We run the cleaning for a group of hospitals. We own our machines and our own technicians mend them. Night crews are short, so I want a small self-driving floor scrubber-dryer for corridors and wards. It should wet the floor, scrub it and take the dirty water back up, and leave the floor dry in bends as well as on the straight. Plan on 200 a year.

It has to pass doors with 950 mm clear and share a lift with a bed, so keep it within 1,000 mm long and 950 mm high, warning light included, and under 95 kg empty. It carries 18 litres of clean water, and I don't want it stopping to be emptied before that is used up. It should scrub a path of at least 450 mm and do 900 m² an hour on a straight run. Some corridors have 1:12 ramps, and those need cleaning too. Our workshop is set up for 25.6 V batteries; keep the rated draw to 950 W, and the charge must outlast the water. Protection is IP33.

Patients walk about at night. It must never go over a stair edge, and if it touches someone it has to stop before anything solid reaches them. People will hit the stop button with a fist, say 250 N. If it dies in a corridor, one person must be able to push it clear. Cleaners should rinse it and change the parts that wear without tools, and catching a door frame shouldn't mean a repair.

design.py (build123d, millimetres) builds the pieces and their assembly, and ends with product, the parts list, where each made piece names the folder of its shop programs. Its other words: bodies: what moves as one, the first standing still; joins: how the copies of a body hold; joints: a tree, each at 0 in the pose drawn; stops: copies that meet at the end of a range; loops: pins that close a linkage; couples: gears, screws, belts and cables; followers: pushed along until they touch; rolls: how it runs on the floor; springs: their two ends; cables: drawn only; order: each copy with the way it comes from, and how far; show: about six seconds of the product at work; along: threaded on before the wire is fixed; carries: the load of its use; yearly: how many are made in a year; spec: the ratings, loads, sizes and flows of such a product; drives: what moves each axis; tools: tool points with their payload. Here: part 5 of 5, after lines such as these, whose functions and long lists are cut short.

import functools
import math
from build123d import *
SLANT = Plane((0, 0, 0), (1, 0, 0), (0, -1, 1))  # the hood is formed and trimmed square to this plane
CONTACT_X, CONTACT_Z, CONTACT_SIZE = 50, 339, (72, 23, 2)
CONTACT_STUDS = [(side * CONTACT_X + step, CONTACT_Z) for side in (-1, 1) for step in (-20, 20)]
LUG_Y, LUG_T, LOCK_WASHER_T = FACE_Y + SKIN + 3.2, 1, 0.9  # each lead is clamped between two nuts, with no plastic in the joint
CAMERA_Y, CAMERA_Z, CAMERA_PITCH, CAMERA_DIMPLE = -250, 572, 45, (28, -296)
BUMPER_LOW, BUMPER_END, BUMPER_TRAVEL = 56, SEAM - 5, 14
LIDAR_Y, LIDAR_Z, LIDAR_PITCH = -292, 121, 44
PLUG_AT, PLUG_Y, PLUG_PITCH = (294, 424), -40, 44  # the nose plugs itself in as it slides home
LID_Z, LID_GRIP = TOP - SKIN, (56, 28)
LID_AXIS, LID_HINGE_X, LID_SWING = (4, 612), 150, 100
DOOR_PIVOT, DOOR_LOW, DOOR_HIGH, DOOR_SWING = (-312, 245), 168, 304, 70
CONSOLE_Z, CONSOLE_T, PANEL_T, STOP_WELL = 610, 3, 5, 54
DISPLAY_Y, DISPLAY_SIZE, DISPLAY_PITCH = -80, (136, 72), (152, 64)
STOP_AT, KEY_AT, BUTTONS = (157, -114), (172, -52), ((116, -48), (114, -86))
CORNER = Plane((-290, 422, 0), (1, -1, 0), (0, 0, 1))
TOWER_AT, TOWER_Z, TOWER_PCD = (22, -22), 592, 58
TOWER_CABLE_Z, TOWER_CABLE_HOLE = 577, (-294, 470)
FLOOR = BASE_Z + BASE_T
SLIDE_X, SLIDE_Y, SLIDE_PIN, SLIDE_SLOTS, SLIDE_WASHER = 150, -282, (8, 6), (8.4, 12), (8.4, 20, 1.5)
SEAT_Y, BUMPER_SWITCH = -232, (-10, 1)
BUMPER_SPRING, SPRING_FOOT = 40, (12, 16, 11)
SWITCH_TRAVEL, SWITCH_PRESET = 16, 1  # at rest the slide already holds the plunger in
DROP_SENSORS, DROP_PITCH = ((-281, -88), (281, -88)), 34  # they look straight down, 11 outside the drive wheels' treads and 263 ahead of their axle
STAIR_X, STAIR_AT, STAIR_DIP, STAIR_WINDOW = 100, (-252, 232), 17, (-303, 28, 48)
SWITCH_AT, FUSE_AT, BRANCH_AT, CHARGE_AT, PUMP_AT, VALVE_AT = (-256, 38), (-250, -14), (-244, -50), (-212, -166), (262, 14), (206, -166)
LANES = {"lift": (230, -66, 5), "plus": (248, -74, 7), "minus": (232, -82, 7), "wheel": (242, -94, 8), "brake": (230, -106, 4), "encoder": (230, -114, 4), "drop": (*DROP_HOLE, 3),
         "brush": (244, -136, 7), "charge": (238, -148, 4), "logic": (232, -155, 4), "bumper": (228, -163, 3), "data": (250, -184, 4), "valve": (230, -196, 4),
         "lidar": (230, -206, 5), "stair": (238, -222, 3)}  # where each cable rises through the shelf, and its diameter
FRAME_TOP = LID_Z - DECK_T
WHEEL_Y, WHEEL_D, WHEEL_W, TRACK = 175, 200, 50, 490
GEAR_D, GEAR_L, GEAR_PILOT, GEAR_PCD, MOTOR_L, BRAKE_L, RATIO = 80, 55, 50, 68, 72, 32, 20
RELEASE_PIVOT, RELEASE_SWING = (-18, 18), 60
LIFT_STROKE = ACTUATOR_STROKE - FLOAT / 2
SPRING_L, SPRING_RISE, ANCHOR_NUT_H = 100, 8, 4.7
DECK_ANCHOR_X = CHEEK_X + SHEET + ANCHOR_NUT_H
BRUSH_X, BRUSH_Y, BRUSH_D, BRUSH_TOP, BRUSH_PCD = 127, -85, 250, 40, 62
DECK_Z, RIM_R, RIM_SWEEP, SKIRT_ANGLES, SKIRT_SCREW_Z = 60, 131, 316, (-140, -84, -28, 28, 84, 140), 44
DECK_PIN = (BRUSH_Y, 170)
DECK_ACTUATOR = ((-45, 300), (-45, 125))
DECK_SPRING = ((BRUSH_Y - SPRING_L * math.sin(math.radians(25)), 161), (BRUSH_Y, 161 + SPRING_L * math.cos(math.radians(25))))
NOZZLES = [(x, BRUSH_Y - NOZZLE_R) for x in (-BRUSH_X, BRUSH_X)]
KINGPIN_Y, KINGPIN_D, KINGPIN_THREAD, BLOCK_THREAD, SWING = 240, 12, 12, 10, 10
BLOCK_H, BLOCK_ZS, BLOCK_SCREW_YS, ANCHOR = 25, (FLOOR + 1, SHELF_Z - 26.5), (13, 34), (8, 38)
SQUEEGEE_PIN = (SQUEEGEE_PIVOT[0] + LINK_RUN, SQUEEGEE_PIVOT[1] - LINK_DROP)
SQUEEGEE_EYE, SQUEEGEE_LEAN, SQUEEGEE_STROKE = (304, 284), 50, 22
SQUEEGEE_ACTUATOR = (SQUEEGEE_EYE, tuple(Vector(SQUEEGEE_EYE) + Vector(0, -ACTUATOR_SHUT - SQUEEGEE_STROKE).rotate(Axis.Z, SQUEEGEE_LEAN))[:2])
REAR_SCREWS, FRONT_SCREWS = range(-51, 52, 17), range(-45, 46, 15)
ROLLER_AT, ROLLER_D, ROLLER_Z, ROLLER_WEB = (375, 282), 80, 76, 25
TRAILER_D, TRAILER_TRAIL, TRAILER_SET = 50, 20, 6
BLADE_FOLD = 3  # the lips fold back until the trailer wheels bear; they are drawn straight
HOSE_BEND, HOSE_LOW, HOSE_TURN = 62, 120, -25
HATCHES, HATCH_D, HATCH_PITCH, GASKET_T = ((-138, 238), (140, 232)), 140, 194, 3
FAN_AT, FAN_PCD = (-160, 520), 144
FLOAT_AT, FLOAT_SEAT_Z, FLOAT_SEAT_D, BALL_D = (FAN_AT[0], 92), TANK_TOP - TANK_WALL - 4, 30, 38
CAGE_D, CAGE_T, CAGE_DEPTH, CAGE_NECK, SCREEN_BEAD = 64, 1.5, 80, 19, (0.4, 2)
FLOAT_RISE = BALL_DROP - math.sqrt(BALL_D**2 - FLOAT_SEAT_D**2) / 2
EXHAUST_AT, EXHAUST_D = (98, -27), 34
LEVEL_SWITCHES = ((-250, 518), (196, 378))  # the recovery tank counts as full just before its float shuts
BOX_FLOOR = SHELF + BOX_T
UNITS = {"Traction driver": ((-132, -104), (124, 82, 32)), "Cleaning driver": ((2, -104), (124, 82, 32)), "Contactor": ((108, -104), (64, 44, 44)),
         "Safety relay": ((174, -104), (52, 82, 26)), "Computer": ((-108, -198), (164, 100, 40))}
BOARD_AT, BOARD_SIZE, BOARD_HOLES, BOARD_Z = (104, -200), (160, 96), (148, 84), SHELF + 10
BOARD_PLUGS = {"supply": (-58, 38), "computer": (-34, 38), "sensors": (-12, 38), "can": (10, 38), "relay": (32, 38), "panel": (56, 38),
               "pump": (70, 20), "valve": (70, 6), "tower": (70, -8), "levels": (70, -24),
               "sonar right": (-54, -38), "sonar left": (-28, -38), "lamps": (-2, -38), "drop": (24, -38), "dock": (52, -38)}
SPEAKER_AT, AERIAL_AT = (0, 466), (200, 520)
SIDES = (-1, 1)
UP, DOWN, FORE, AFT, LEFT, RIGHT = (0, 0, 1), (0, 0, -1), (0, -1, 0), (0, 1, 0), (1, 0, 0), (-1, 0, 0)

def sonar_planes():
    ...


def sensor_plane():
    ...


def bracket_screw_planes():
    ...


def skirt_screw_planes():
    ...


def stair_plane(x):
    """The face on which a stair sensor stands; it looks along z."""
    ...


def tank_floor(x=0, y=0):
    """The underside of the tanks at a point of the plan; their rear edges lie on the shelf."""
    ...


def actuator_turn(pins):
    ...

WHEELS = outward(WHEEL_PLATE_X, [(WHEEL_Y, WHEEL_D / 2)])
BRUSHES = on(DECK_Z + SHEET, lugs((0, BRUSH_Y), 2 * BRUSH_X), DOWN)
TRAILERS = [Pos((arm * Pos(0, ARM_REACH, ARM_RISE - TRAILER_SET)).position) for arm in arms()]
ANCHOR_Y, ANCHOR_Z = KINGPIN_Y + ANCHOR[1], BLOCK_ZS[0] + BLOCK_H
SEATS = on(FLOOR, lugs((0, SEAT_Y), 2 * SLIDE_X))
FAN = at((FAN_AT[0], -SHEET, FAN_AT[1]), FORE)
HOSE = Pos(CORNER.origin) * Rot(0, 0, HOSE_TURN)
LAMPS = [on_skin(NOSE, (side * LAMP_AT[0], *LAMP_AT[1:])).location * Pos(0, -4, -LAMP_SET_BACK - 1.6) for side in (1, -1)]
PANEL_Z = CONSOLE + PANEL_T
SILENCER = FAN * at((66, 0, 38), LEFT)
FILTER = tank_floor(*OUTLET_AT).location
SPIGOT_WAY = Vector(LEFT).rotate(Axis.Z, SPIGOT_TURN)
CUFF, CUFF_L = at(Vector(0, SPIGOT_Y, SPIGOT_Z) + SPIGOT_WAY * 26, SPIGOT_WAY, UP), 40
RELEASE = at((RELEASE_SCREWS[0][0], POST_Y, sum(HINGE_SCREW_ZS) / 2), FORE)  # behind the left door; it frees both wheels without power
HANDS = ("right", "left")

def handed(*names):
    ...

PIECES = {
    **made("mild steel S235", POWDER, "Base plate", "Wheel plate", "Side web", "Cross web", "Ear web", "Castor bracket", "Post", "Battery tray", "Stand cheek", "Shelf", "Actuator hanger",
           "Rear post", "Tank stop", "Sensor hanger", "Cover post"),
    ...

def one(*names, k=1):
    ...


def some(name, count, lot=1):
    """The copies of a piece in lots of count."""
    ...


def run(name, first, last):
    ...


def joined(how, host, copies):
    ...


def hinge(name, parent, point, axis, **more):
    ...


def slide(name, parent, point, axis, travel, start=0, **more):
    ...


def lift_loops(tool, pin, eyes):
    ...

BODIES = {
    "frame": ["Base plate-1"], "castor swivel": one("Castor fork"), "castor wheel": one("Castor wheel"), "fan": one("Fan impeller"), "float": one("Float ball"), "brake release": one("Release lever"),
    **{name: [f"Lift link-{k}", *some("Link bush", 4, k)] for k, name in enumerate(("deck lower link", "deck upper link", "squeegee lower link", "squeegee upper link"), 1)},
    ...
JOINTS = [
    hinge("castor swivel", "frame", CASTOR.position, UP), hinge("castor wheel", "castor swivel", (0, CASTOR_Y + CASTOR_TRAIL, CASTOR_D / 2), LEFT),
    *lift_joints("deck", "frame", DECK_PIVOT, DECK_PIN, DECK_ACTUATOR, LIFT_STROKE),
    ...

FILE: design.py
JOINS = [
    *joined("weld", "Base plate-1", [*some("Wheel plate", 2), *some("Side web", 2), *some("Ear web", 2), *some("Post", 4), *some("Stand cheek", 2),
                                     *one("Cross web", "Castor bracket", "Battery tray")]),  # MIG fillets; each pair of cheeks is welded with its pins in
    *joined("weld", "Shelf-1", one("Actuator hanger") + some("Sensor hanger", 2) + some("Cover post", 4)), *joined("weld", "Battery tray-1", some("Tray nut", 2)),
    *joined("weld", "Deck plate-1", some("Deck cheek", 2) + some("Deck rim", 2)),  # TIG stitches
    *(join for k in (1, 2) for join in joined("weld", f"Deck rim-{k}", some("Splash nut", 6, k))),
    *joined("weld", "Carrier plate-1", some("Carrier cheek", 2)), *(join for k in (1, 2) for join in joined("weld", f"Trailer arm-{k}", some("Trailer gusset", 2, k))),
    *joined("weld", "Squeegee plate-1", one("Rear rib", "Front rib")), *joined("press", "Rear rib-1", some("Blade nut", 7)), *joined("press", "Front rib-1", some("Blade nut", 7, 2)),
    *joined("weld", "Recovery tank-1", one("Drain spigot")), *joined("weld", "Clean tank-1", ["Drain spigot-2", "Water filter-1"]),  # spin welds
    *(join for k in range(1, 5) for join in joined("press", f"Lift link-{k}", some("Link bush", 4, k))),
    *joined("press", "Electronics box-1", some("Clinch nut", 3) + some("Standoff", 4)), *joined("press", "Shelf-1", run("Clinch nut", 4, 15) + run("Frame nut", 9, 18)),
    *joined("press", "Bulkhead-1", run("Clinch nut", 16, 31) + run("Frame nut", 19, 24)), *joined("press", "Rear post-1", run("Frame nut", 25, 26)),
    *(join for k in range(1, 5) for join in joined("press", f"Post-{k}", some("Frame nut", 2, k))),  # all clinched: the sheet flows into an undercut
    *joined("press", "Recovery tank-1", some("Inlet grommet", 2)), *joined("press", "Vacuum fan-1", one("Silencer")), *joined("clamp", "Silencer-1", one("Silencer clamp")),
    *joined("press", "Drain hose-1", one("Drain spigot", "Drain plug")), *joined("clamp", "Drain hose-1", one("Hose clamp")),
    ["Drain spigot-2", "Sight hose-1", "press"], ["Hose clamp-2", "Sight hose-1", "clamp"], ["Inlet spout-1", "Inlet pipe-1", "press"],
    ["Fan duct-1", "Inlet grommet-2", "press"], ["Cage ring-1", "Fan duct-1", "snap"], ["Float screen-1", "Float cage-1", "snap"],
    *joined("glue", "Suction elbow-1", one("Suction pipe", "Inlet pipe")), *joined("press", "Suction pipe-1", one("Suction hose")), *joined("press", "Squeegee spigot-1", one("Hose cuff")),
    *joined("glue", "Bulkhead-1", some("Fan gasket", 2)), *joined("glue", "Tank strap-1", some("Strap pad", 2)),
    *joined("glue", "Shelf-1", some("Cable comb", 2) + some("Tank rest", 2) + some("Drip sheet", 2)), *joined("rests", "Recovery tank-1", one("Strainer")),
    *joined("glue", "Bumper-1", some("Bumper slide", 2) + one(*handed("Slot liner", "Bumper skid"))),
    *joined("glue", "Front shell-1", one("Hood", *handed("Shell rail", "Lamp lens"))), *joined("press", "Front shell-1", some("Sonar sleeve", 8)),
    *joined("glue", "Hood-1", one("Camera bezel", "Sensor window")), *joined("glue", "Sensor window-1", one("Dock receiver")),
    *joined("glue", "Top deck-1", one("Rear cover", "Finger cup", *handed("Shoulder")) + some("Well seal", 2)),
    *joined("glue", "Rear cover-1", one("Drain clip", "Sight clip", "Cover rib") + some("Edge rib", 2)),
    *joined("glue", "Lid mat-1", one("Lid", "Sign")), *joined("glue", "Console-1", one("Control panel")),  # peelable adhesive tape
]
# The lifts have no brake: their screws lock themselves
DRIVES = [{"joint": f"{tool} lift", "by": one("Actuator case", "Actuator rod", k=k), "rated": 500, "peak": 600, "speed": 10, "brake": True} for k, tool in ((1, "deck"), (2, "squeegee"))]
DRIVES.append({"joint": "fan", "by": one("Vacuum fan", "Fan impeller"), "rated": 0.09, "peak": 0.15, "speed": 108000})
# The lid's stay comes taut at its stop and takes the load.
STOPS = [{"joint": joint, "at": end, "between": [a, b]} for joint, end, a, b in (
    ("squeegee swing", SWING, "Yoke cheek-1", "Base plate-1"), ("squeegee swing", -SWING, "Yoke cheek-2", "Base plate-1"), ("float", 0, "Float ball-1", "Float screen-1"),
    ("float", FLOAT_RISE, "Float ball-1", "Float cage-1"), *(("bumper.slide", end, "Slide screw-1", "Base plate-1") for end in (0, BUMPER_TRAVEL)),
    ("lid", 0, "Lid-1", "Top deck-1"), ("lid", LID_SWING, "Lid-1", "Lid hinge fixed-1"), *(("brake release", end, "Release lever-1", "Release base-1") for end in (0, RELEASE_SWING)))]
COUPLES, SPRINGS = [], []
for k, side, hand in zip((1, 2), SIDES, HANDS):
    stem = TRAILERS[k - 1].position
    BODIES |= {
        f"{hand} wheel": [*one("Wheel shaft", "Bearing spacer", "Seal sleeve", "Gearbox key", "Wheel key", "Traction output", "Wheel centre", "Wheel tread", "End washer", "Wheel screw", k=k),
                          *some("Bearing inner ring", 2, k)],
        f"{hand} brush": [*one("Brush output", "Brush hub", "Hub washer", "Brush hub screw", "Disc brush", "Brush ring", k=k), f"Gearbox key-{k + 2}", *some("Brush screw", 3, k),
                          *some("Brush magnet", 3, k)],
        f"{hand} wheel rotor": one("Traction rotor", k=k), f"{hand} brush rotor": one("Brush rotor", k=k), f"{hand} guard roller": one("Guard roller", k=k),
        f"{hand} trailer swivel": one("Trailer fork", k=k), f"{hand} trailer wheel": one("Trailer wheel", k=k), f"{hand} switch": one("Switch plunger", k=k),
        f"{hand} door": [*one(f"Door {hand}", f"Door leaf {hand}", f"Door catch {hand}"), f"Magnet-{k + 2}", *some("Pivot insert", 2, k), *some("Pivot screw", 2, k)],
    }
    for name, drive, parent, place, axis, rating in ((f"{hand} wheel", "Traction", "frame", WHEELS, LEFT, {"rated": 12, "peak": 24, "brake": True}),
                                                     (f"{hand} brush", "Brush", "deck", BRUSHES, UP, {"rated": 7, "peak": 14})):
        JOINTS += [hinge(body, parent, place[k - 1].position, axis) for body in (name, f"{name} rotor")]
        COUPLES.append({"follows": f"{name} rotor", "drive": name, "ratio": RATIO, "between": one(f"{drive} rotor", f"{drive} output", k=k), "unit": True})
        DRIVES.append({"joint": name, "by": one(f"{drive} stator", f"{drive} rotor", k=k), "speed": 840, **rating})
    JOINTS += [hinge(f"{hand} guard roller", "squeegee", (side * ROLLER_AT[0], ROLLER_AT[1], ROLLER_Z), UP), hinge(f"{hand} trailer swivel", "squeegee", stem, UP),
               hinge(f"{hand} trailer wheel", f"{hand} trailer swivel", (stem.X, stem.Y + TRAILER_TRAIL, BLADE_FOLD + TRAILER_D / 2), LEFT),
               slide(f"{hand} switch", "frame", (SEATS[k - 1] * Pos(*BUMPER_SWITCH, 13.2)).position, AFT, SWITCH_TRAVEL, start=-SWITCH_PRESET),
               hinge(f"{hand} door", "frame", (-side * DOOR_PIVOT[0], DOOR_PIVOT[1], DOOR_LOW), (0, 0, side), range=[0, DOOR_SWING])]
    STOPS += [{"joint": f"{hand} door", "at": 0, "between": one(f"Door catch {hand}", f"Shell rail {hand}")},
              {"joint": f"{hand} door", "at": DOOR_SWING, "between": [f"Door leaf {hand}-1", f"Hinge bracket-{k}"]},
              *({"joint": f"{hand} switch", "at": end - SWITCH_PRESET, "between": one("Switch plunger", "Bumper switch", k=k)} for end in (0, SWITCH_TRAVEL))]
    SPRINGS += [{"copy": f"Deck spring-{k}", "from": ["frame", [side * (DECK_ANCHOR_X + SPRING_RISE), *DECK_SPRING[0]]], "to": ["deck", [side * (DECK_ANCHOR_X + SPRING_RISE), *DECK_SPRING[1]]]},
                {"copy": f"Centring spring-{k}", "from": ["squeegee swing", [side * ANCHOR[0], ANCHOR_Y, ANCHOR_Z + SPRING_RISE]], "to": ["frame", [side * (ANCHOR[0] + SPRING_L), ANCHOR_Y, ANCHOR_Z + SPRING_RISE]]}]
    JOINS += [*joined("press", f"Hub housing-{k}", one("Shaft seal", k=k)), *joined("press", f"Wheel shaft-{k}", some("Bearing inner ring", 2, k)),
              *joined("press", f"Swing block-{k}", one("Kingpin bush", k=k)), *joined("press", f"Bumper slide-{k}", one("Slide insert", k=k)),
              *joined("press", f"Door leaf {hand}-1", some("Pivot insert", 2, k)), *joined("press", f"Shell rail {hand}-1", some("Shell insert", 2, k)),  # inserts are knurled and melted in
              *([f"Anchor nut-{k + 2 * n}", f"{name}-{k}", "weld"] for n, name in enumerate(("Stand cheek", "Deck cheek"))),
              *joined("glue", f"Brush hub-{k}", some("Brush magnet", 3, k)), *joined("magnet", f"Brush ring-{k}", some("Brush magnet", 3, k)),
              *joined("glue", f"Door {hand}-1", one(f"Door leaf {hand}", f"Door catch {hand}")), *joined("glue", f"Shell rail {hand}-1", one("Magnet", k=k)),
              *joined("glue", f"Door catch {hand}-1", one("Magnet", k=k + 2)), *joined("solder", f"Charging contact-{k}", some("Contact stud", 2, k)),  # silver brazed by torch
              *joined("press", ("Recovery tank-1", "Clean tank-1")[k - 1], [*some("Rivet nut", 2, k), f"Level seal-{k}"]),  # rivet nuts are set with a bulge behind the wall
              *joined("glue", ("Recovery cover-1", "Filler cover-1")[k - 1], one("Cover gasket", k=k))]


# Order of assembly

def put(copies, way=None, travel=40):
    return {"put": [copies] if isinstance(copies, str) else copies, **({"from": list(way), "travel": travel} if way else {})}


def led(copies, *path):
    return {**put(copies), "path": [list(move) for move in path]}


def group(name, *steps):
    return {"group": name, "steps": list(steps)}


def each(copies, ways, travel=25):
    return [put(copy, way, travel) for copy, way in zip(copies, ways)]


def radial(angles):
    return [Vector(AFT).rotate(Axis.Z, angle) for angle in angles]


def pinned(*numbers):
    return [put([f"Link pin-{k}" for k in numbers], RIGHT, 66), put([f"Pin clip-{k}" for k in numbers], AFT, 12)]


def wheel_steps(k, side):
    out, back = (side, 0, 0), (-side, 0, 0)
    return [group(f"drive {k}", put(f"Hub housing-{k}"), put(one("Bearing inner ring", "Bearing outer ring", k=2 * k - 1), back), put(f"Wheel shaft-{k}", back, 100), put(f"Bearing spacer-{k}", out, 80),
                  put(one("Bearing inner ring", "Bearing outer ring", k=2 * k), out, 60), put(f"Seal sleeve-{k}", out, 50), put(f"Shaft seal-{k}", out, 50),
                  put(one("Gearbox key", "Wheel key", k=k), AFT, 10),
                  put(one("Traction gearbox", "Traction output", "Traction stator", "Traction rotor", "Traction brake", "Traction encoder", k=k), back), put(some("Gearbox screw", 4, k), out)),
            put(f"@drive {k}", out, 320), put(some("Hub screw", 4, k), out), put(one("Wheel centre", "Wheel tread", k=k), out, 100), put(f"End washer-{k}", out), put(f"Wheel screw-{k}", out)]


def link_group(k):
    return group(f"link {k}", put(f"Lift link-{k}"), put(some("Link bush", 2, 2 * k - 1), RIGHT, 10), put(some("Link bush", 2, 2 * k), LEFT, 10))


def brush_steps(k):
    return [group(f"brush motor {k}", put(one("Brush gearbox", "Brush output", "Brush stator", "Brush rotor", k=k)), put(f"Gearbox key-{k + 2}", LEFT, 10)), put(f"@brush motor {k}", UP, 300),
            put(some("Brush motor screw", 4, k), DOWN), group(f"hub {k}", put(f"Brush hub-{k}"), put(some("Brush screw", 3, k) + some("Brush magnet", 3, k), DOWN)),
            *each([f"@hub {k}", *one("Hub washer", "Brush hub screw", k=k), one("Disc brush", "Brush ring", k=k)], [DOWN] * 4, 60)]


def cover_steps(k, cover):
    return [group(cover, put(f"{cover}-1"), put(f"Cover gasket-{k}", DOWN)), put(f"@{cover}", UP), put(some("Cover screw", 2, k), UP)]


def nose_steps(k, hand):
    behind = -Plane(LAMPS[k - 1]).z_dir
    return [group(f"rail {k}", put(f"Shell rail {hand}-1"), put(some("Shell insert", 2, k), AFT), put(f"Magnet-{k}", (SIDES[k - 1], 0, 0)),
                  put(f"Nose plug-{k}", AFT), put(some("Plug screw", 2, k), AFT)), put(f"@rail {k}", AFT, 80),
            group(f"lamp {k}", put(f"Lamp lens {hand}-1"), put(f"Lamp board-{k}", behind), put(some("Lamp screw", 2, k), behind)), led(f"@lamp {k}", -SLANT.z_dir * 20, (0, 300, 0)),
            group(f"contact {k}", put(f"Charging contact-{k}"), put(some("Contact stud", 2, k), AFT)), put(f"@contact {k}", FORE, 60)]


def door_steps(k, side, hand):
    inward = (-side, 0, 0)
    return [group(f"door {k}", put(f"Door leaf {hand}-1"), *each(some("Pivot insert", 2, k), (DOWN, UP)), put(f"Door {hand}-1", (side, 0, 0)), put(f"Door catch {hand}-1", inward),
                  put(f"Magnet-{k + 2}", inward), put(f"Hinge bracket-{k}", inward), *each(some("Pivot screw", 2, k), (DOWN, UP))),
            put(f"@door {k}", (side, 0, 0), 60), put(f"Skirt rail {hand}-1", AFT), put(some("Hinge screw", 2, k), AFT), put(some("Hinge nut", 2, k), FORE, 10)]


ORDER = [
    put("Base plate-1"), put([*some("Wheel plate", 2), "Castor bracket-1"], DOWN), put(some("Side web", 2), DOWN), put(["Cross web-1", *some("Ear web", 2)], DOWN),
    *(group(f"post {k}", put(f"Post-{k}"), put(some("Frame nut", 2, k), DOWN, 10)) for k in range(1, 5)), *(put(f"@post {k}", UP) for k in range(1, 5)),
    put(some("Stand cheek", 2), UP), *each(some("Anchor nut", 2), (RIGHT, LEFT)),
    group("tray", put("Battery tray-1"), put(some("Tray nut", 2), DOWN, 60)), put("@tray", UP), put(some("Large grommet", 3) + some("Small grommet", 2), UP, 15),
    put(one("Release base", "Release lever"), FORE), put(some("Release nut", 2), LEFT, 20), put(some("Release screw", 2), AFT), *wheel_steps(1, -1), *wheel_steps(2, 1),
    put(one("Castor plate", "Castor fork", "Castor wheel"), DOWN), *(led(some("Castor screw", 2, k), (0, 0, -20), (30 * side, 0, 0), (0, 0, -100)) for k, side in enumerate(SIDES, 1)), put(some("Castor nut", 4), UP, 15),
    group("deck", put("Deck plate-1"), put(some("Deck cheek", 2), UP), *each(some("Anchor nut", 2, 2), (RIGHT, LEFT)),
          put(some("Deck rim", 2), DOWN), *each(some("Splash nut", 12), radial([angle - 90 * side + 180 for side in SIDES for angle in SKIRT_ANGLES]), 13),
          *(put(some(name, 2), DOWN) for name in ("Splash skirt", "Splash band")),
          *each(some("Splash screw", 12), radial([angle - 90 * side for side in SIDES for angle in SKIRT_ANGLES]), 13),
          put(some("Nozzle", 2), UP), put(some("Nozzle nut", 2), DOWN)),
    put("@deck", DOWN, 280), link_group(1), put("@link 1", UP, 120), link_group(2), put("@link 2", UP, 100), *pinned(1, 2, 3, 4),
    put(one("Actuator case", "Actuator rod"), UP, 200), led(some("Eye spacer", 2, 2), (0, 120, 0), (0, 0, -150)),
    led("Link pin-6", (-66, 0, 0), (0, 120, 0), (0, 0, -150)), led("Pin clip-6", (0, 120, 0), (0, 0, -150)),
    *each(some("Deck spring", 2), (RIGHT, LEFT)), *each(some("Spring anchor", 4), (RIGHT, LEFT) * 2), *brush_steps(1), *brush_steps(2),
    group("carrier", put("Carrier plate-1"), put(some("Carrier cheek", 2), UP)), link_group(3), link_group(4),
    group("yoke", put("Yoke cheek-1"), put(some("Swing block", 2), LEFT), put(some("Yoke screw", 4), RIGHT), put("Yoke cheek-2", LEFT), put(some("Yoke screw", 4, 2), LEFT),
          *each(some("Kingpin bush", 2), (DOWN, UP)), put("@link 3", AFT, 80), put("@link 4", AFT, 80), *pinned(7, 8), put("@carrier", AFT), *pinned(9, 10),
          put(one("Actuator case", "Actuator rod", k=2), AFT, 80), put(some("Eye spacer", 2, 3), UP), put(some("Eye spacer", 2, 4), AFT), *pinned(11, 12)),
    put("@yoke", AFT, 100), put("Kingpin-1", UP, 180), put("Kingpin screw-1", DOWN, 20), put(some("Centring spring", 2), UP, 20), put(some("Long anchor", 2), UP, 50),
    led(some("Spring anchor", 2, 3), (0, 0, 50), (70, 0, 0), (0, 0, 150)), put(some("Long anchor nut", 2), DOWN, 15),
    group("lidar", put("Lidar cradle-1"), put("Lidar-1", UP, 60), put(some("Sensor screw", 2), DOWN)), put("@lidar", UP, 60),
    led("Branch fuses-1", (0, 0, 110), (0, 60, 0), (0, 0, 100)), led("Base screw-5", (0, 0, 110), (0, 60, 0), (0, 0, 100)),
    put([*one("Main switch", "Main fuse", "Charge diode", "Water pump", "Water valve"), *some("Spring seat", 2)], UP), put(run("Base screw", 1, 4) + run("Base screw", 6, 18), UP, 15),
    put(some("Drop sensor", 2), DOWN), put(run("Base screw", 19, 22), DOWN, 15),
    *(put(one("Bumper switch", "Switch plunger", k=k), UP) for k in (1, 2)), put(some("Switch screw", 4), UP), put(some("Bumper spring", 2), FORE),
    put("Battery-1", RIGHT, 460), put(some("Battery knob", 2), UP, 25),
    group("shelf", put("Shelf-1"), put(run("Clinch nut", 4, 15) + run("Frame nut", 9, 18), DOWN), put(["Actuator hanger-1", *some("Sensor hanger", 2)], DOWN), put(some("Cover post", 4), UP),
          put(some("Drop sensor", 2, 2), stair_plane(0).z_dir), put(some("Hanger screw", 4), stair_plane(0).z_dir)),
    put("@shelf", UP, 60), put([*some("Shelf screw", 8), "Kingpin screw-2"], UP), put(some("Eye spacer", 2), FORE), put("Link pin-5", RIGHT, 170), put("Pin clip-5", AFT, 12),
    put([*some("Cable comb", 2), *some("Tank rest", 2), *some("Drip sheet", 2), "Exhaust grommet-1"], UP),
    group("float", put("Float cage-1"), put("Cage ring-1", UP), put("Float ball-1", DOWN, 50), put("Float screen-1", DOWN, 90)),
    group("recovery", put("Recovery tank-1"), put("Drain spigot-1", DOWN), put(some("Rivet nut", 2), UP), put(one("Level switch", "Level seal"), FORE, 80), put("Inlet grommet-1", -CORNER.x_dir),
          put("Inlet grommet-2", UP)),
    group("clean", put("Clean tank-1"), put(one("Water filter", "Filter bowl"), -tank_floor().z_dir), put("Drain spigot-2", DOWN),
          put(some("Rivet nut", 2, 2), UP), put(one("Level switch", "Level seal", k=2), FORE, 80), *cover_steps(2, "Filler cover")),
    put("@recovery", UP, 80), put("@clean", UP, 80), group("strap", put("Tank strap-1"), put(some("Strap pad", 2), DOWN)), put("@strap", UP, 280),
    put("Fan duct-1", UP, 110),
    led("@float", (0, 0, -CAGE_NECK - 4), Vector(HATCHES[0]) - Vector(FLOAT_AT), (0, 0, 160)),
    group("bulkhead", put("Bulkhead-1"), put(run("Clinch nut", 16, 27) + run("Frame nut", 19, 22), AFT), put(run("Clinch nut", 28, 31), FORE), put(run("Frame nut", 23, 24), DOWN),
          put(["Fan gasket-1", "Small grommet-3"], AFT), put("Fan gasket-2", FORE), *(put(one("Lid hinge fixed", "Lid hinge moving", k=k), AFT) for k in (1, 2)), put(some("Bulkhead screw", 4, 3), AFT)),
    led("@bulkhead", (0, -10, 0), (0, 0, 300)), put(some("Frame screw", 4), UP, 15),
    group("rear post", put("Rear post-1"), put(run("Frame nut", 25, 26), DOWN)), put("@rear post", AFT), put(some("Tank stop", 2), AFT), put(run("Frame screw", 5, 10), UP, 15),
    put(some("Strap screw", 2), UP, 15),
    group("box", put("Electronics box-1"), put(some("Standoff", 4) + some("Clinch nut", 3), DOWN, 15)), put("@box", FORE, 240),
    led(one(*UNITS)[:-1], (0, -10, 0), (0, 0, 120)), put(one("Computer", "Controller board"), UP, 120), put(some("Unit screw", 10) + some("Board screw", 4), UP, 120),
    put("Box cover-1", UP), put(some("Box screw", 3), UP, 15),
    put([*some("Fan mount", 4), *one("Speaker", "Aerial"), *some("Nose socket", 2)], FORE), put(some("Bulkhead screw", 8), FORE),
    group("fan", put("Silencer-1"), put("Silencer clamp-1", RIGHT), put(one("Vacuum fan", "Fan impeller"), RIGHT)),
    put("@fan", FORE), put(some("Fan nut", 4), FORE, 15),
    put("Console bearer-1", FORE, 150), put(some("Bearer screw", 4), FORE),
    put("Console-1", FORE), put(some("Console screw", 6), UP), put("Control panel-1", UP), put("Display bezel-1", UP),
    led("Display-1", (0, 0, -30), (0, -160, 0)), led(some("Display screw", 4), (0, 0, -42), (0, -160, 0)),
    put(one("Stop button", "Stop head"), UP, 60), put(["Key switch-1", *some("Push button", 2)], UP, 60), put(some("Switch nut", 2) + some("Button nut", 2), DOWN, 50),
    group("hood", put("Hood-1"), put("Camera bezel-1", SLANT.z_dir, 60), put(one("Depth camera", "Camera glass"), FORE, 70), put(some("Sensor screw", 2, 2), AFT, 12),
          put("Sensor window-1", -SLANT.z_dir), put("Dock receiver-1", -sensor_plane().z_dir)),
    group("nose", put("Front shell-1"), put("Contact plate-1", FORE, 60), *nose_steps(1, "right"), *nose_steps(2, "left"), put(some("Contact nut", 4), AFT),
          put(some("Ring terminal", 2), AFT), put(some("Lock washer", 2), AFT), put(some("Contact nut", 2, 3), AFT),
          *each([one("Sonar", "Sonar sleeve", k=k) for k in range(1, 9)], [plane.z_dir for plane in sonar_planes()]), put("@hood", SLANT.z_dir, 80)),
    put("@nose", FORE, 340), put(some("Shell screw", 4), AFT, 15),
    group("bumper", put("Bumper-1"), put(some("Bumper slide", 2), DOWN), put(some("Slide insert", 2), DOWN), put(one(*handed("Slot liner")), UP),
          *each(one(*handed("Bumper skid")), (LEFT, RIGHT))),
    put("@bumper", FORE, 330), put(some("Slide washer", 2), DOWN, 20), put(some("Slide screw", 2), DOWN, 20),
    *door_steps(1, -1, "right"), *door_steps(2, 1, "left"), put("Rear skirt-1", AFT, 200), *each(some("Skirt screw", 4), [plane.z_dir for plane in skirt_screw_planes()]),
    group("top", put("Rear cover-1"), put("Tower bracket-1", -CORNER.x_dir), *each(some("Bracket screw", 4), [-plane.z_dir for plane in bracket_screw_planes()]), put(one("Drain clip", "Sight clip"), AFT),
          put("Top deck-1", DOWN), put(["Finger cup-1", *some("Well seal", 2)], DOWN), put(one(*handed("Shoulder")), UP), put(some("Edge rib", 2), DOWN), put("Cover rib-1", DOWN),
          *each(one("Stay screw", "Stay eye", "Stay nut", k=2), (UP, DOWN, DOWN))),
    put("@top", UP, 230), put(some("Deck screw", 4), UP),
    put(one("Tower foot", "Tower body", "Tower lens", "Tower cap"), UP), put(some("Tower screw", 3), UP, 280),
    *(group(f"trailer {k}", put(one("Trailer stem", "Trailer fork", "Trailer wheel", k=k)), put(f"Trailer nut-{k}", UP)) for k in (1, 2)),
    *(group(f"arm {k}", put(f"Trailer arm-{k}"), put(some("Trailer gusset", 2, k), UP)) for k in (1, 2)),
    group("rear rib", put("Rear rib-1"), *each(some("Blade nut", 7), radial([angle + 180 for angle in REAR_SCREWS]))),
    group("front rib", put("Front rib-1"), *each(some("Blade nut", 7, 2), radial(FRONT_SCREWS))),
    group("squeegee", put("Squeegee plate-1"), put("@rear rib", DOWN), put("@front rib", DOWN),
          put(some("Tip wedge", 2), DOWN), put(some("Wedge screw", 2), UP),
          put("Rear blade-1", DOWN), put("Front blade-1", FORE), put(one("Rear band", "Front band"), DOWN, 50),
          *each(some("Blade screw", 14), radial([*REAR_SCREWS, *(angle + 180 for angle in FRONT_SCREWS)])),
          put(["Squeegee spigot-1", *some("Guard roller", 2)], UP, 50), put("@arm 1", UP), put("@arm 2", UP),
          put([copy for name in ("Spigot screw", "Arm wing screw", "Arm screw") for copy in some(name, 2)], UP, 12), put(some("Roller sleeve", 2), UP, 50), put(some("Roller knob", 2), UP, 50),
          put("@trailer 1", DOWN), put("@trailer 2", DOWN), put(some("Trailer knob", 2), UP), put("Hose cuff-1", SPIGOT_WAY)),
    put("@squeegee", AFT, 260), *(put(some(name, 2), UP, 20) for name in ("Knob sleeve", "Disc spring", "Star knob")),
    group("drain", put("Drain hose-1"), put("Hose clamp-1", UP)), put("@drain", DOWN, 90), put("Drain plug-1", UP),
    group("sight", put("Sight hose-1"), put("Hose clamp-2", UP)), put("@sight", DOWN, 135),
    put("Pipe guard-1", -CORNER.x_dir), put(some("Guard screw", 2), -CORNER.x_dir, 50),
    group("riser", put("Suction elbow-1"), put("Inlet pipe-1", CORNER.x_dir), put("Suction pipe-1", DOWN), put("Suction hose-1", DOWN)),
    put("@riser", -CORNER.x_dir, 180), put(some("Elbow screw", 2), -CORNER.x_dir, 15),
    led("Inlet spout-1", CORNER.x_dir * 30, (0, 0, 140)), put("Strainer-1", UP, 80), *cover_steps(1, "Recovery cover"),
    group("lid", put("Lid-1"), *each(one("Stay screw", "Stay eye", "Stay nut"), (UP, DOWN, DOWN))), put("@lid", UP), put(some("Lid screw", 4), UP), put("Lid mat-1", UP), put("Sign-1", UP),
]


# Cables and tubes

def lead(d, *corners, finish="black rubber"):
    """A cable through corners (x, y, z) or (x, y, z, body), bent at 3.5 diameters."""
    points, bodies = [Vector(tuple(corner)[:3]) for corner in corners], [(*corner, "frame")[3] for corner in corners]
    ways = [(b - a).normalized() for a, b in zip(points, points[1:])]
    through = [[bodies[0], points[0], ways[0]]]
    for body, point, a, b in zip(bodies[1:], points[1:], ways, ways[1:]):
        tangent = 3.5 * d * math.tan(math.radians(a.get_angle(b)) / 2)
        through += [[body, point - a * tangent, a], [body, point + b * tangent, b]]
    return {"d": d, "finish": finish, "through": [*through, [bodies[-1], points[-1], ways[-1]]]}


def port(name, x=0, y=0):
    """A socket on top of a unit in the electronics box, or a plug of the controller board."""
    if name in UNITS:
        (x0, y0), size = UNITS[name]
        return x0 + x, y0 + y, BOX_FLOOR + size[2]
    return BOARD_AT[0] + BOARD_PLUGS[name][0] + x, BOARD_AT[1] + BOARD_PLUGS[name][1] + y, BOARD_Z + 1.6


def over(x, y, z, socket):
    """From beside the box, level over its end, and down into a socket."""
    return (x, y, z), (*socket[:2], z), socket


def riser(x, y, low, high, socket):
    return (x, y, low), *over(x, y, high, socket)


def lane(side, name):
    return side * LANES[name][0], LANES[name][1]


def jumper(d, a, b, z, **more):
    return lead(d, a, *over(*a[:2], z, b), **more)


def from_console(d, point, depth, beside, z, socket):
    return lead(d, (*point, PANEL_Z - depth), (*point, z + 60), *riser(*beside, z + 60, z, socket))


def to_plug(side, step):
    """The last corners of a lead in the nose."""
    return [(side * PLUG_AT[0], PLUG_Y - reach, PLUG_AT[1] + step) for reach in (28, 0)]


def from_socket(side, step):
    """The first corners of a lead from a nose socket."""
    return [(side * (PLUG_AT[0] - reach), -12, PLUG_AT[1] + step) for reach in (9, 30)]


RED, BLUE, GREY = {"finish": "red rubber"}, {"finish": "#4a8fd6 plastic"}, {"finish": "grey rubber"}
HOSE_END, HOSE_WAY = (HOSE * Pos(HOSE_BEND, 0, HOSE_LOW)).position, Vector(LEFT).rotate(Axis.Z, HOSE_TURN)
ACTUATOR_GLAND = (Pos(0, *SQUEEGEE_ACTUATOR[0]) * actuator_turn(SQUEEGEE_ACTUATOR) * Pos(17, 32, -26)).position

# Rails: battery 25.6 V, 60 A fuse and main switch, 10 mm2. Motor rail 25.6 V, 37 A rated and 60 A peak, behind the contactor. The branch fuses beside the main switch guard the logic rail
#   (25.6 V, 5 A) and the charging lead (29.2 V 16 A, 20 A fuse), whose diode keeps the bare contacts dead. The key switches the logic rail on; the controller holds it while the computer shuts down.
#   The controller makes 12 V 1 A (lidar), 5 V 1 A (sonars, drop sensors, dock receiver) and 3.3 V. The drivers take the logic rail with CAN, and precharge from it before the contactor closes.
# Traction driver: both wheel motors (8 mm, phases and Hall sensors), their brakes and their encoders (4 mm). The bumper switches are wired straight to its quick-stop inputs:
#   an open one brakes and bars forward travel only, so the robot backs off; the brake release's switch bars all travel.
# Cleaning driver: both brush motors (7 mm), the fan (6 mm) and both lift actuators (5 mm).
# Safety relay: both channels of the stop button. It drops the contactor and, apart from that, both drivers' safe-torque-off inputs, which closes the brakes, and it cuts pump and valve.
#   The controller reads its state, and rearms it at the start button if the contactor's mirror contact has closed.
# Controller: pump, valve, tower, lamps, sonars, four drop sensors, level switches, dock receiver, key switch, buttons, contactor coil, and CAN to drivers, battery and computer.
# Computer: lidar, depth camera, display, speaker and aerial.
# Every lead of the nose ends in one of its two plugs.
CABLES = [
    lead(7, (-166, 40, 292), (-226, 40, 292), (-226, -14, 292), (-226, -14, FLOOR + 26), **RED),  # battery to fuse
    jumper(7, (-274, -14, FLOOR + 26), (-234, 17, FLOOR + 34), 222, **RED),  # fuse to main switch
    lead(7, (-278, 17, FLOOR + 34), (-278, 17, 250), *riser(*lane(-1, "plus"), 250, 422, port("Contactor", -10, 12)), **RED),
    lead(7, (-166, 56, 292), (-240, 56, 292), *riser(*lane(-1, "minus"), 292, 398, port("Traction driver", -42, 30))),  # battery minus
    *(lead(4, (x, LUG_Y + 3, CONTACT_Z + 21), (x, LUG_Y + 3, z), (-120, LUG_Y + 3, z), (-216, -282, z), (-276, -220, z), (-300, -130, z), *to_plug(-1, z - 398), **colour)
      for (x, _), z, colour in zip(CONTACT_STUDS[1:3], (386, 391), (RED, {}))),  # charging contacts
    lead(4, *from_socket(-1, -7), *over(-264, -84, 392, port("Traction driver", -42, 20))),  # charging minus
    lead(4, *from_socket(-1, -12), (-268, -148, 380), *riser(*lane(-1, "charge"), 380, 226, (-200, -176, FLOOR + 24)), **RED),  # charging plus to the diode
    jumper(4, (-200, -154, FLOOR + 24), (-222, -50, FLOOR + 26), 204, **RED),  # diode to its fuse
    jumper(7, (-278, 25, FLOOR + 34), (-264, -50, FLOOR + 26), 238, **RED),  # main switch to the branch fuses
    lead(4, (-240, -50, FLOOR + 26), (-240, -50, 214), *riser(*lane(-1, "logic"), 214, 404, port("supply")), **RED),
    jumper(7, port("Contactor", 10, -12), port("Traction driver", 42, 4), 410, **RED),
    jumper(7, port("Contactor", -10, -12), port("Cleaning driver", 30, -22), 402, **RED),
    jumper(7, port("Traction driver", 30, 30), port("Cleaning driver", -42, 30), 392),
    jumper(5, port("Cleaning driver", 40, -20), port("supply", -5), 386),
    jumper(4, port("Safety relay", -8, 30), port("Contactor", 17, 0), 394),
    *(jumper(3, port("Safety relay", 6, y), port(driver, 20, y), 388, **GREY) for driver, y in (("Traction driver", 36), ("Cleaning driver", 24))),  # safe torque off
    lead(4, (RELEASE * Pos(-11, 0, 10)).position, (RELEASE * Pos(-30, 0, 10)).position, (199, 60, 240), *riser(*lane(1, "logic"), 250, 404, port("Traction driver", 8, -28)), **GREY),
    jumper(4, port("Safety relay", 0, -28), port("relay"), 384, **GREY),
    jumper(5, port("computer"), port("Computer", 60, 40), 392),
    jumper(4, port("can"), port("Cleaning driver", 44, -10), 382, **GREY),
    jumper(4, port("Cleaning driver", -44, -24), port("Traction driver", 44, -24), 382, **GREY),
    jumper(4, port("sensors"), port("Computer", 60, 20), 398, **GREY),
    lead(4, (-166, 72, 292), (-262, 72, 292), (-262, -150, 280), *riser(*lane(-1, "data"), 280, 426, port("can", 3)), **GREY),  # battery data
    lead(5, (-17, -13, 274, "deck actuator"), (-70, -13, 274, "deck actuator"), (-140, -50, 310), *riser(*lane(-1, "lift"), 310, 428, port("Cleaning driver", 14, -28))),
    lead(5, (*ACTUATOR_GLAND, "squeegee actuator"), (*(ACTUATOR_GLAND + Vector(50, 0, 0)), "squeegee actuator"), (90, 290, 220), (204, 236, 310), (204, -30, 310),
         *riser(*lane(1, "lift"), 310, 394, port("Cleaning driver", 40, 32))),
    lead(4, (262, -36, FLOOR + 23), (262, -62, FLOOR + 23), *riser(*lane(1, "data"), 236, 394, port("pump"))),
    lead(4, (*VALVE_AT, FLOOR + 54), (*VALVE_AT, 250), *riser(*lane(1, "valve"), 250, 390, port("valve"))),
    lead(6, (FILTER * Pos(0, -26, -36)).position, (FILTER * Pos(0, -26, -62)).position, (262, 50, 226), (262, 50, FLOOR + 54), **BLUE),  # water: filter to pump
    lead(6, (262, 33, FLOOR + 54), (262, 33, 236), (206, -50, 236), (206, -110, FLOOR + 14), (206, -146, FLOOR + 14), **BLUE),
    lead(6, (189, -160, FLOOR + 17), (160, -160, FLOOR + 17), (78, -180, FLOOR + 17), (78, -180, 122), (60, NOZZLES[1][1], 76, "deck"), (BRUSH_X - 18, NOZZLES[1][1], 76, "deck"), **BLUE),
    lead(6, (189, -172, FLOOR + 17), (160, -172, FLOOR + 17), (74, -191, FLOOR + 17), (74, -191, 122), (20, NOZZLES[0][1], 76, "deck"), (18 - BRUSH_X, NOZZLES[0][1], 76, "deck"), **BLUE),
    {"d": 38, "finish": "#1d1a1a rubber", "through": [["frame", HOSE_END, HOSE_WAY], ["squeegee", (CUFF * Pos(0, 0, CUFF_L)).position, -SPIGOT_WAY]]},  # the suction hose's stretching length
    {"d": EXHAUST_D, "finish": "grey rubber",
     "through": [["frame", (SILENCER * Pos(0, 0, 84)).position, LEFT], ["frame", (*EXHAUST_AT, 412), DOWN], ["frame", (*EXHAUST_AT, 125), DOWN]]},  # exhaust hose: takes the damp air under the chassis
    lead(2, (0, 138, LID_Z - 1.6, "lid"), (0, 128, LID_Z - 1.6, "lid"), (0, 116, 594), (-10, 54, 594), (10, 54, 594), (10, 160, 594), (0, 182, FRAME_TOP - 1.6), (0, 192, FRAME_TOP - 1.6),
         finish="stainless steel"),  # lid stay, 250 long
    lead(5, (0, LIDAR_Y + 30, 163), (0, -232, 163), (-70, -218, 163), (-80, -180, 163), (-80, -180, 296), *riser(*lane(-1, "lidar"), 296, 400, port("Computer", -60, 0)), **GREY),  # lidar
    lead(4, (36, CAMERA_Y, CAMERA_Z), (36, -226, CAMERA_Z), (-190, -226, 560), (-264, -160, 540), (-304, -100, 450), *to_plug(-1, 13), **GREY),
    lead(4, *from_socket(-1, 12), *over(-270, -218, 408, port("Computer", -60, -20)), **GREY),  # depth camera
    lead(3, sensor_plane().offset(-16).origin, sensor_plane().offset(-32).origin, (180, -264, 520), (264, -160, 540), (304, -100, 450), *to_plug(1, 13), **GREY),
    lead(3, *from_socket(1, 12), *over(270, -230, 400, port("dock")), **GREY),
    from_console(5, (0, DISPLAY_Y - 20), PANEL_Z - CONSOLE_Z + 14, (-234, -180), 406, port("Computer", -60, 26)),
    from_console(5, STOP_AT, 52 + PANEL_T, (244, -116), 414, port("Safety relay", 6, -12)),
    from_console(3, KEY_AT, 46, (236, -166), 418, port("panel", 5)),
    *(from_console(3, point, 32, (244, -170 - 6 * k), 410, port("panel", -5 * k)) for k, point in enumerate(BUTTONS)),
    lead(4, (SPEAKER_AT[0] - 20, -15, 446), (-60, -15, 446), *riser(-228, -172, 446, 396, port("Computer", -40, 40)), **GREY),
    lead(3, (AERIAL_AT[0], -15, AERIAL_AT[1]), (AERIAL_AT[0], -196, AERIAL_AT[1]), (100, -196, 452), *riser(-240, -196, 452, 414, port("Computer", -20, 10)), **GREY),
    lead(6, (FAN_AT[0] - 42, -104, FAN_AT[1]), *riser(-262, -104, FAN_AT[1], 416, port("Cleaning driver", -30, 12))),

    lead(4, (LEVEL_SWITCHES[0][0], -4, LEVEL_SWITCHES[0][1]), *riser(-250, -160, LEVEL_SWITCHES[0][1], 420, port("levels", 0, 2)), **GREY),
    lead(4, (LEVEL_SWITCHES[1][0], -4, LEVEL_SWITCHES[1][1]), (196, -30, LEVEL_SWITCHES[1][1]), (266, -40, LEVEL_SWITCHES[1][1]), *over(266, -234, 386, port("levels", 0, -2)), **GREY),
    lead(4, *(CORNER.from_local_coords((x, TOWER_AT[1], z)) for x, z in ((TOWER_AT[0], TOWER_Z), (TOWER_AT[0], TOWER_CABLE_Z), (92, TOWER_CABLE_Z))), (-294, 262, 520),
         (TOWER_CABLE_HOLE[0], 140, TOWER_CABLE_HOLE[1]), (TOWER_CABLE_HOLE[0], -20, TOWER_CABLE_HOLE[1]), (-256, -60, 460), *over(-250, -216, 424, port("tower"))),
]
for side, hand, lamp in zip(SIDES, HANDS, LAMPS):
    CABLES += [
        lead(8, (side * 102, WHEEL_Y - 39, 100), (side * 102, 60, 100), (side * 102, 60, 184), (side * 102, 2, 184), (side * 102, 2, 266), (side * 160, 2, 266),
             *riser(*lane(side, "wheel"), 270, 412 + 12 * (side > 0), port("Traction driver", side * 24, 14))),  # wheel motor
        *(lead(4, (side * x, WHEEL_Y - r, 100), (side * x, 100 + dy, 100), (side * 89, 60 + dy, 100), (side * 89, 60 + dy, 176 + dy), (side * 89, 6 + dy, 176 + dy), (side * 89, 6 + dy, 282 + dy),
               (side * 150, 6 + dy, 282 + dy), *riser(*lane(side, name), 282 + dy, 408 + 10 * side + dy, port("Traction driver", side * 24, dy - 8)), **GREY)
          for name, x, r, dy in (("brake", 47, 41, 4), ("encoder", 21, 25, -4))),
        lead(7, (side * BRUSH_X, BRUSH_Y - 26, 190, "deck"), (side * BRUSH_X, BRUSH_Y - 26, 250, "deck"), (side * 150, -196, 262),
             *riser(*lane(side, "brush"), 272, 416, port("Cleaning driver", side * 14 - 10, -16))),  # brush motor
        lead(3, *((side * (DROP_SENSORS[1][0] - 24), DROP_SENSORS[1][1] - reach, 138) for reach in (11, 18)), *riser(*lane(side, "drop"), 138, 428, port("drop", side * 3)), **GREY),
        lead(3, (side * SLIDE_X - 10, SEAT_Y + 14, FLOOR + 13), (side * SLIDE_X - 10, -202, FLOOR + 13), (side * SLIDE_X - 10, -202, 240),
             *riser(*lane(side, "bumper"), 240, 406 + 16 * side, port("Traction driver", side * 6, 0)), **GREY),  # bumper switch
        lead(3, *(stair_plane(side * STAIR_X).from_local_coords((side * x, 16, 10)) for x in (11, 40)), *riser(*lane(side, "stair"), 280, 394 - 10 * side, port("drop", side * 7)), **GREY),
        lead(4, (RELEASE * Pos(-11, -26, 14 + 5 * side)).position, (RELEASE * Pos(-26, -26, 14 + 5 * side)).position, (203, 258 - 5 * side, 100), (150, 258 - 5 * side, 100), (90, 234 - 2 * side, 100),
             (side * 47, 234 - 2 * side, 100), (side * 47, WHEEL_Y + 41, 100)),  # Bowden cable of the brake release
        lead(4, (lamp * Pos(0, -5, 0)).position, (lamp * Pos(0, -5, -20)).position, (side * 290, -176, 272), (side * 314, -130, 272), (side * 316, -84, 272), (side * 316, -84, 390), *to_plug(side, -2), **GREY),
        lead(4, *from_socket(side, -2), *over(side * 274, -226, 404 - 14 * side, port("lamps", side * 3)), **GREY),
        lead(5, *from_socket(side, 5), *over(side * 272, -200, 410 - 6 * side, port(f"sonar {hand}")), **GREY),
    ]
    for k, plane in enumerate(sonar_planes()[4 * (side > 0):][:4]):
        gland = plane.from_local_coords((side * 8.5, 0, -13))
        down = (side * (314 if k > 1 else 300), -112 + 6 * k)
        CABLES.append(lead(3, gland, (*down, gland.Z), (*down, PLUG_AT[1] + (-20 if k > 1 else 30)), *to_plug(side, 10 - 3 * k), **GREY))

LIFTED = {"deck lift": LIFT_STROKE, "squeegee lift": SQUEEGEE_STROKE}

product = {
    "name": "Autonomous floor scrubber-dryer",
    "yearly": 200,
    "pieces": PIECES,
    "bodies": BODIES,
    "joins": JOINS,
    "joints": JOINTS,
    "stops": STOPS,
    "loops": lift_loops("deck", DECK_PIN, DECK_ACTUATOR) + lift_loops("squeegee", SQUEEGEE_PIN, SQUEEGEE_ACTUATOR),
    "couples": COUPLES,
    "drives": DRIVES,
    "tools": [{"on": "Clean tank-1", "at": [140, 180, 430], "payload_kg": 18}],  # the payload is the clean water
    "rolls": {"along": list(FORE), "wheels": [["right wheel", "Wheel tread-1"], ["left wheel", "Wheel tread-2"], ["castor wheel", "Castor wheel-1"]]},  # and the trailer wheels
    "springs": SPRINGS + [{"copy": f"Bumper spring-{k}", "from": ["frame", (seat * Pos(SPRING_FOOT)).position], "to": ["bumper", (seat * Pos(SPRING_FOOT) * Pos(0, -BUMPER_SPRING)).position]}
                          for k, seat in enumerate(SEATS, 1)],
    "followers": [{"joint": f"{hand} switch", "between": one("Switch plunger", "Bumper slide", k=k), "toward": -1} for k, hand in enumerate(HANDS, 1)],
    "cables": CABLES,
    "order": ORDER,
    "carries": [{"on": ["Shelf-1"], "newtons": 180}],
    "show": [{"move": LIFTED, "seconds": 1}, {"move": {"roll": 200}, "light": True, "seconds": 0.8}, {"move": dict.fromkeys(LIFTED, 0), "seconds": 1},
             {"move": {"roll": 600, "right brush": 840, "left brush": -840, "fan": 3600, "squeegee swing": SWING}, "seconds": 1, "steady": True},
             {"move": {"roll": 1000, "right brush": 1680, "left brush": -1680, "fan": 7200, "squeegee swing": -SWING}, "seconds": 1, "steady": True},
             {"move": {"roll": 1200, "right brush": 2100, "left brush": -2100, "fan": 9000, "squeegee swing": 0}, "seconds": 0.5, "steady": True},
             {"move": {"lid": LID_SWING, "right door": DOOR_SWING}, "seconds": 1}, {"move": {"lid": 0, "right door": 0}, "seconds": 0.8}],
    "spec": {"grams": 72000, "volts": 25.6, "watts": 950, "ip": 33,
             "flows": [{"of": "air", "bar": 0.15, "in": HOSE_END - HOSE_WAY * 5, "out": (FAN * Pos(142, 0, 38)).position, "open": {"float": 0}, "shut": {"float": FLOAT_RISE}, "bore": 12}]},
}
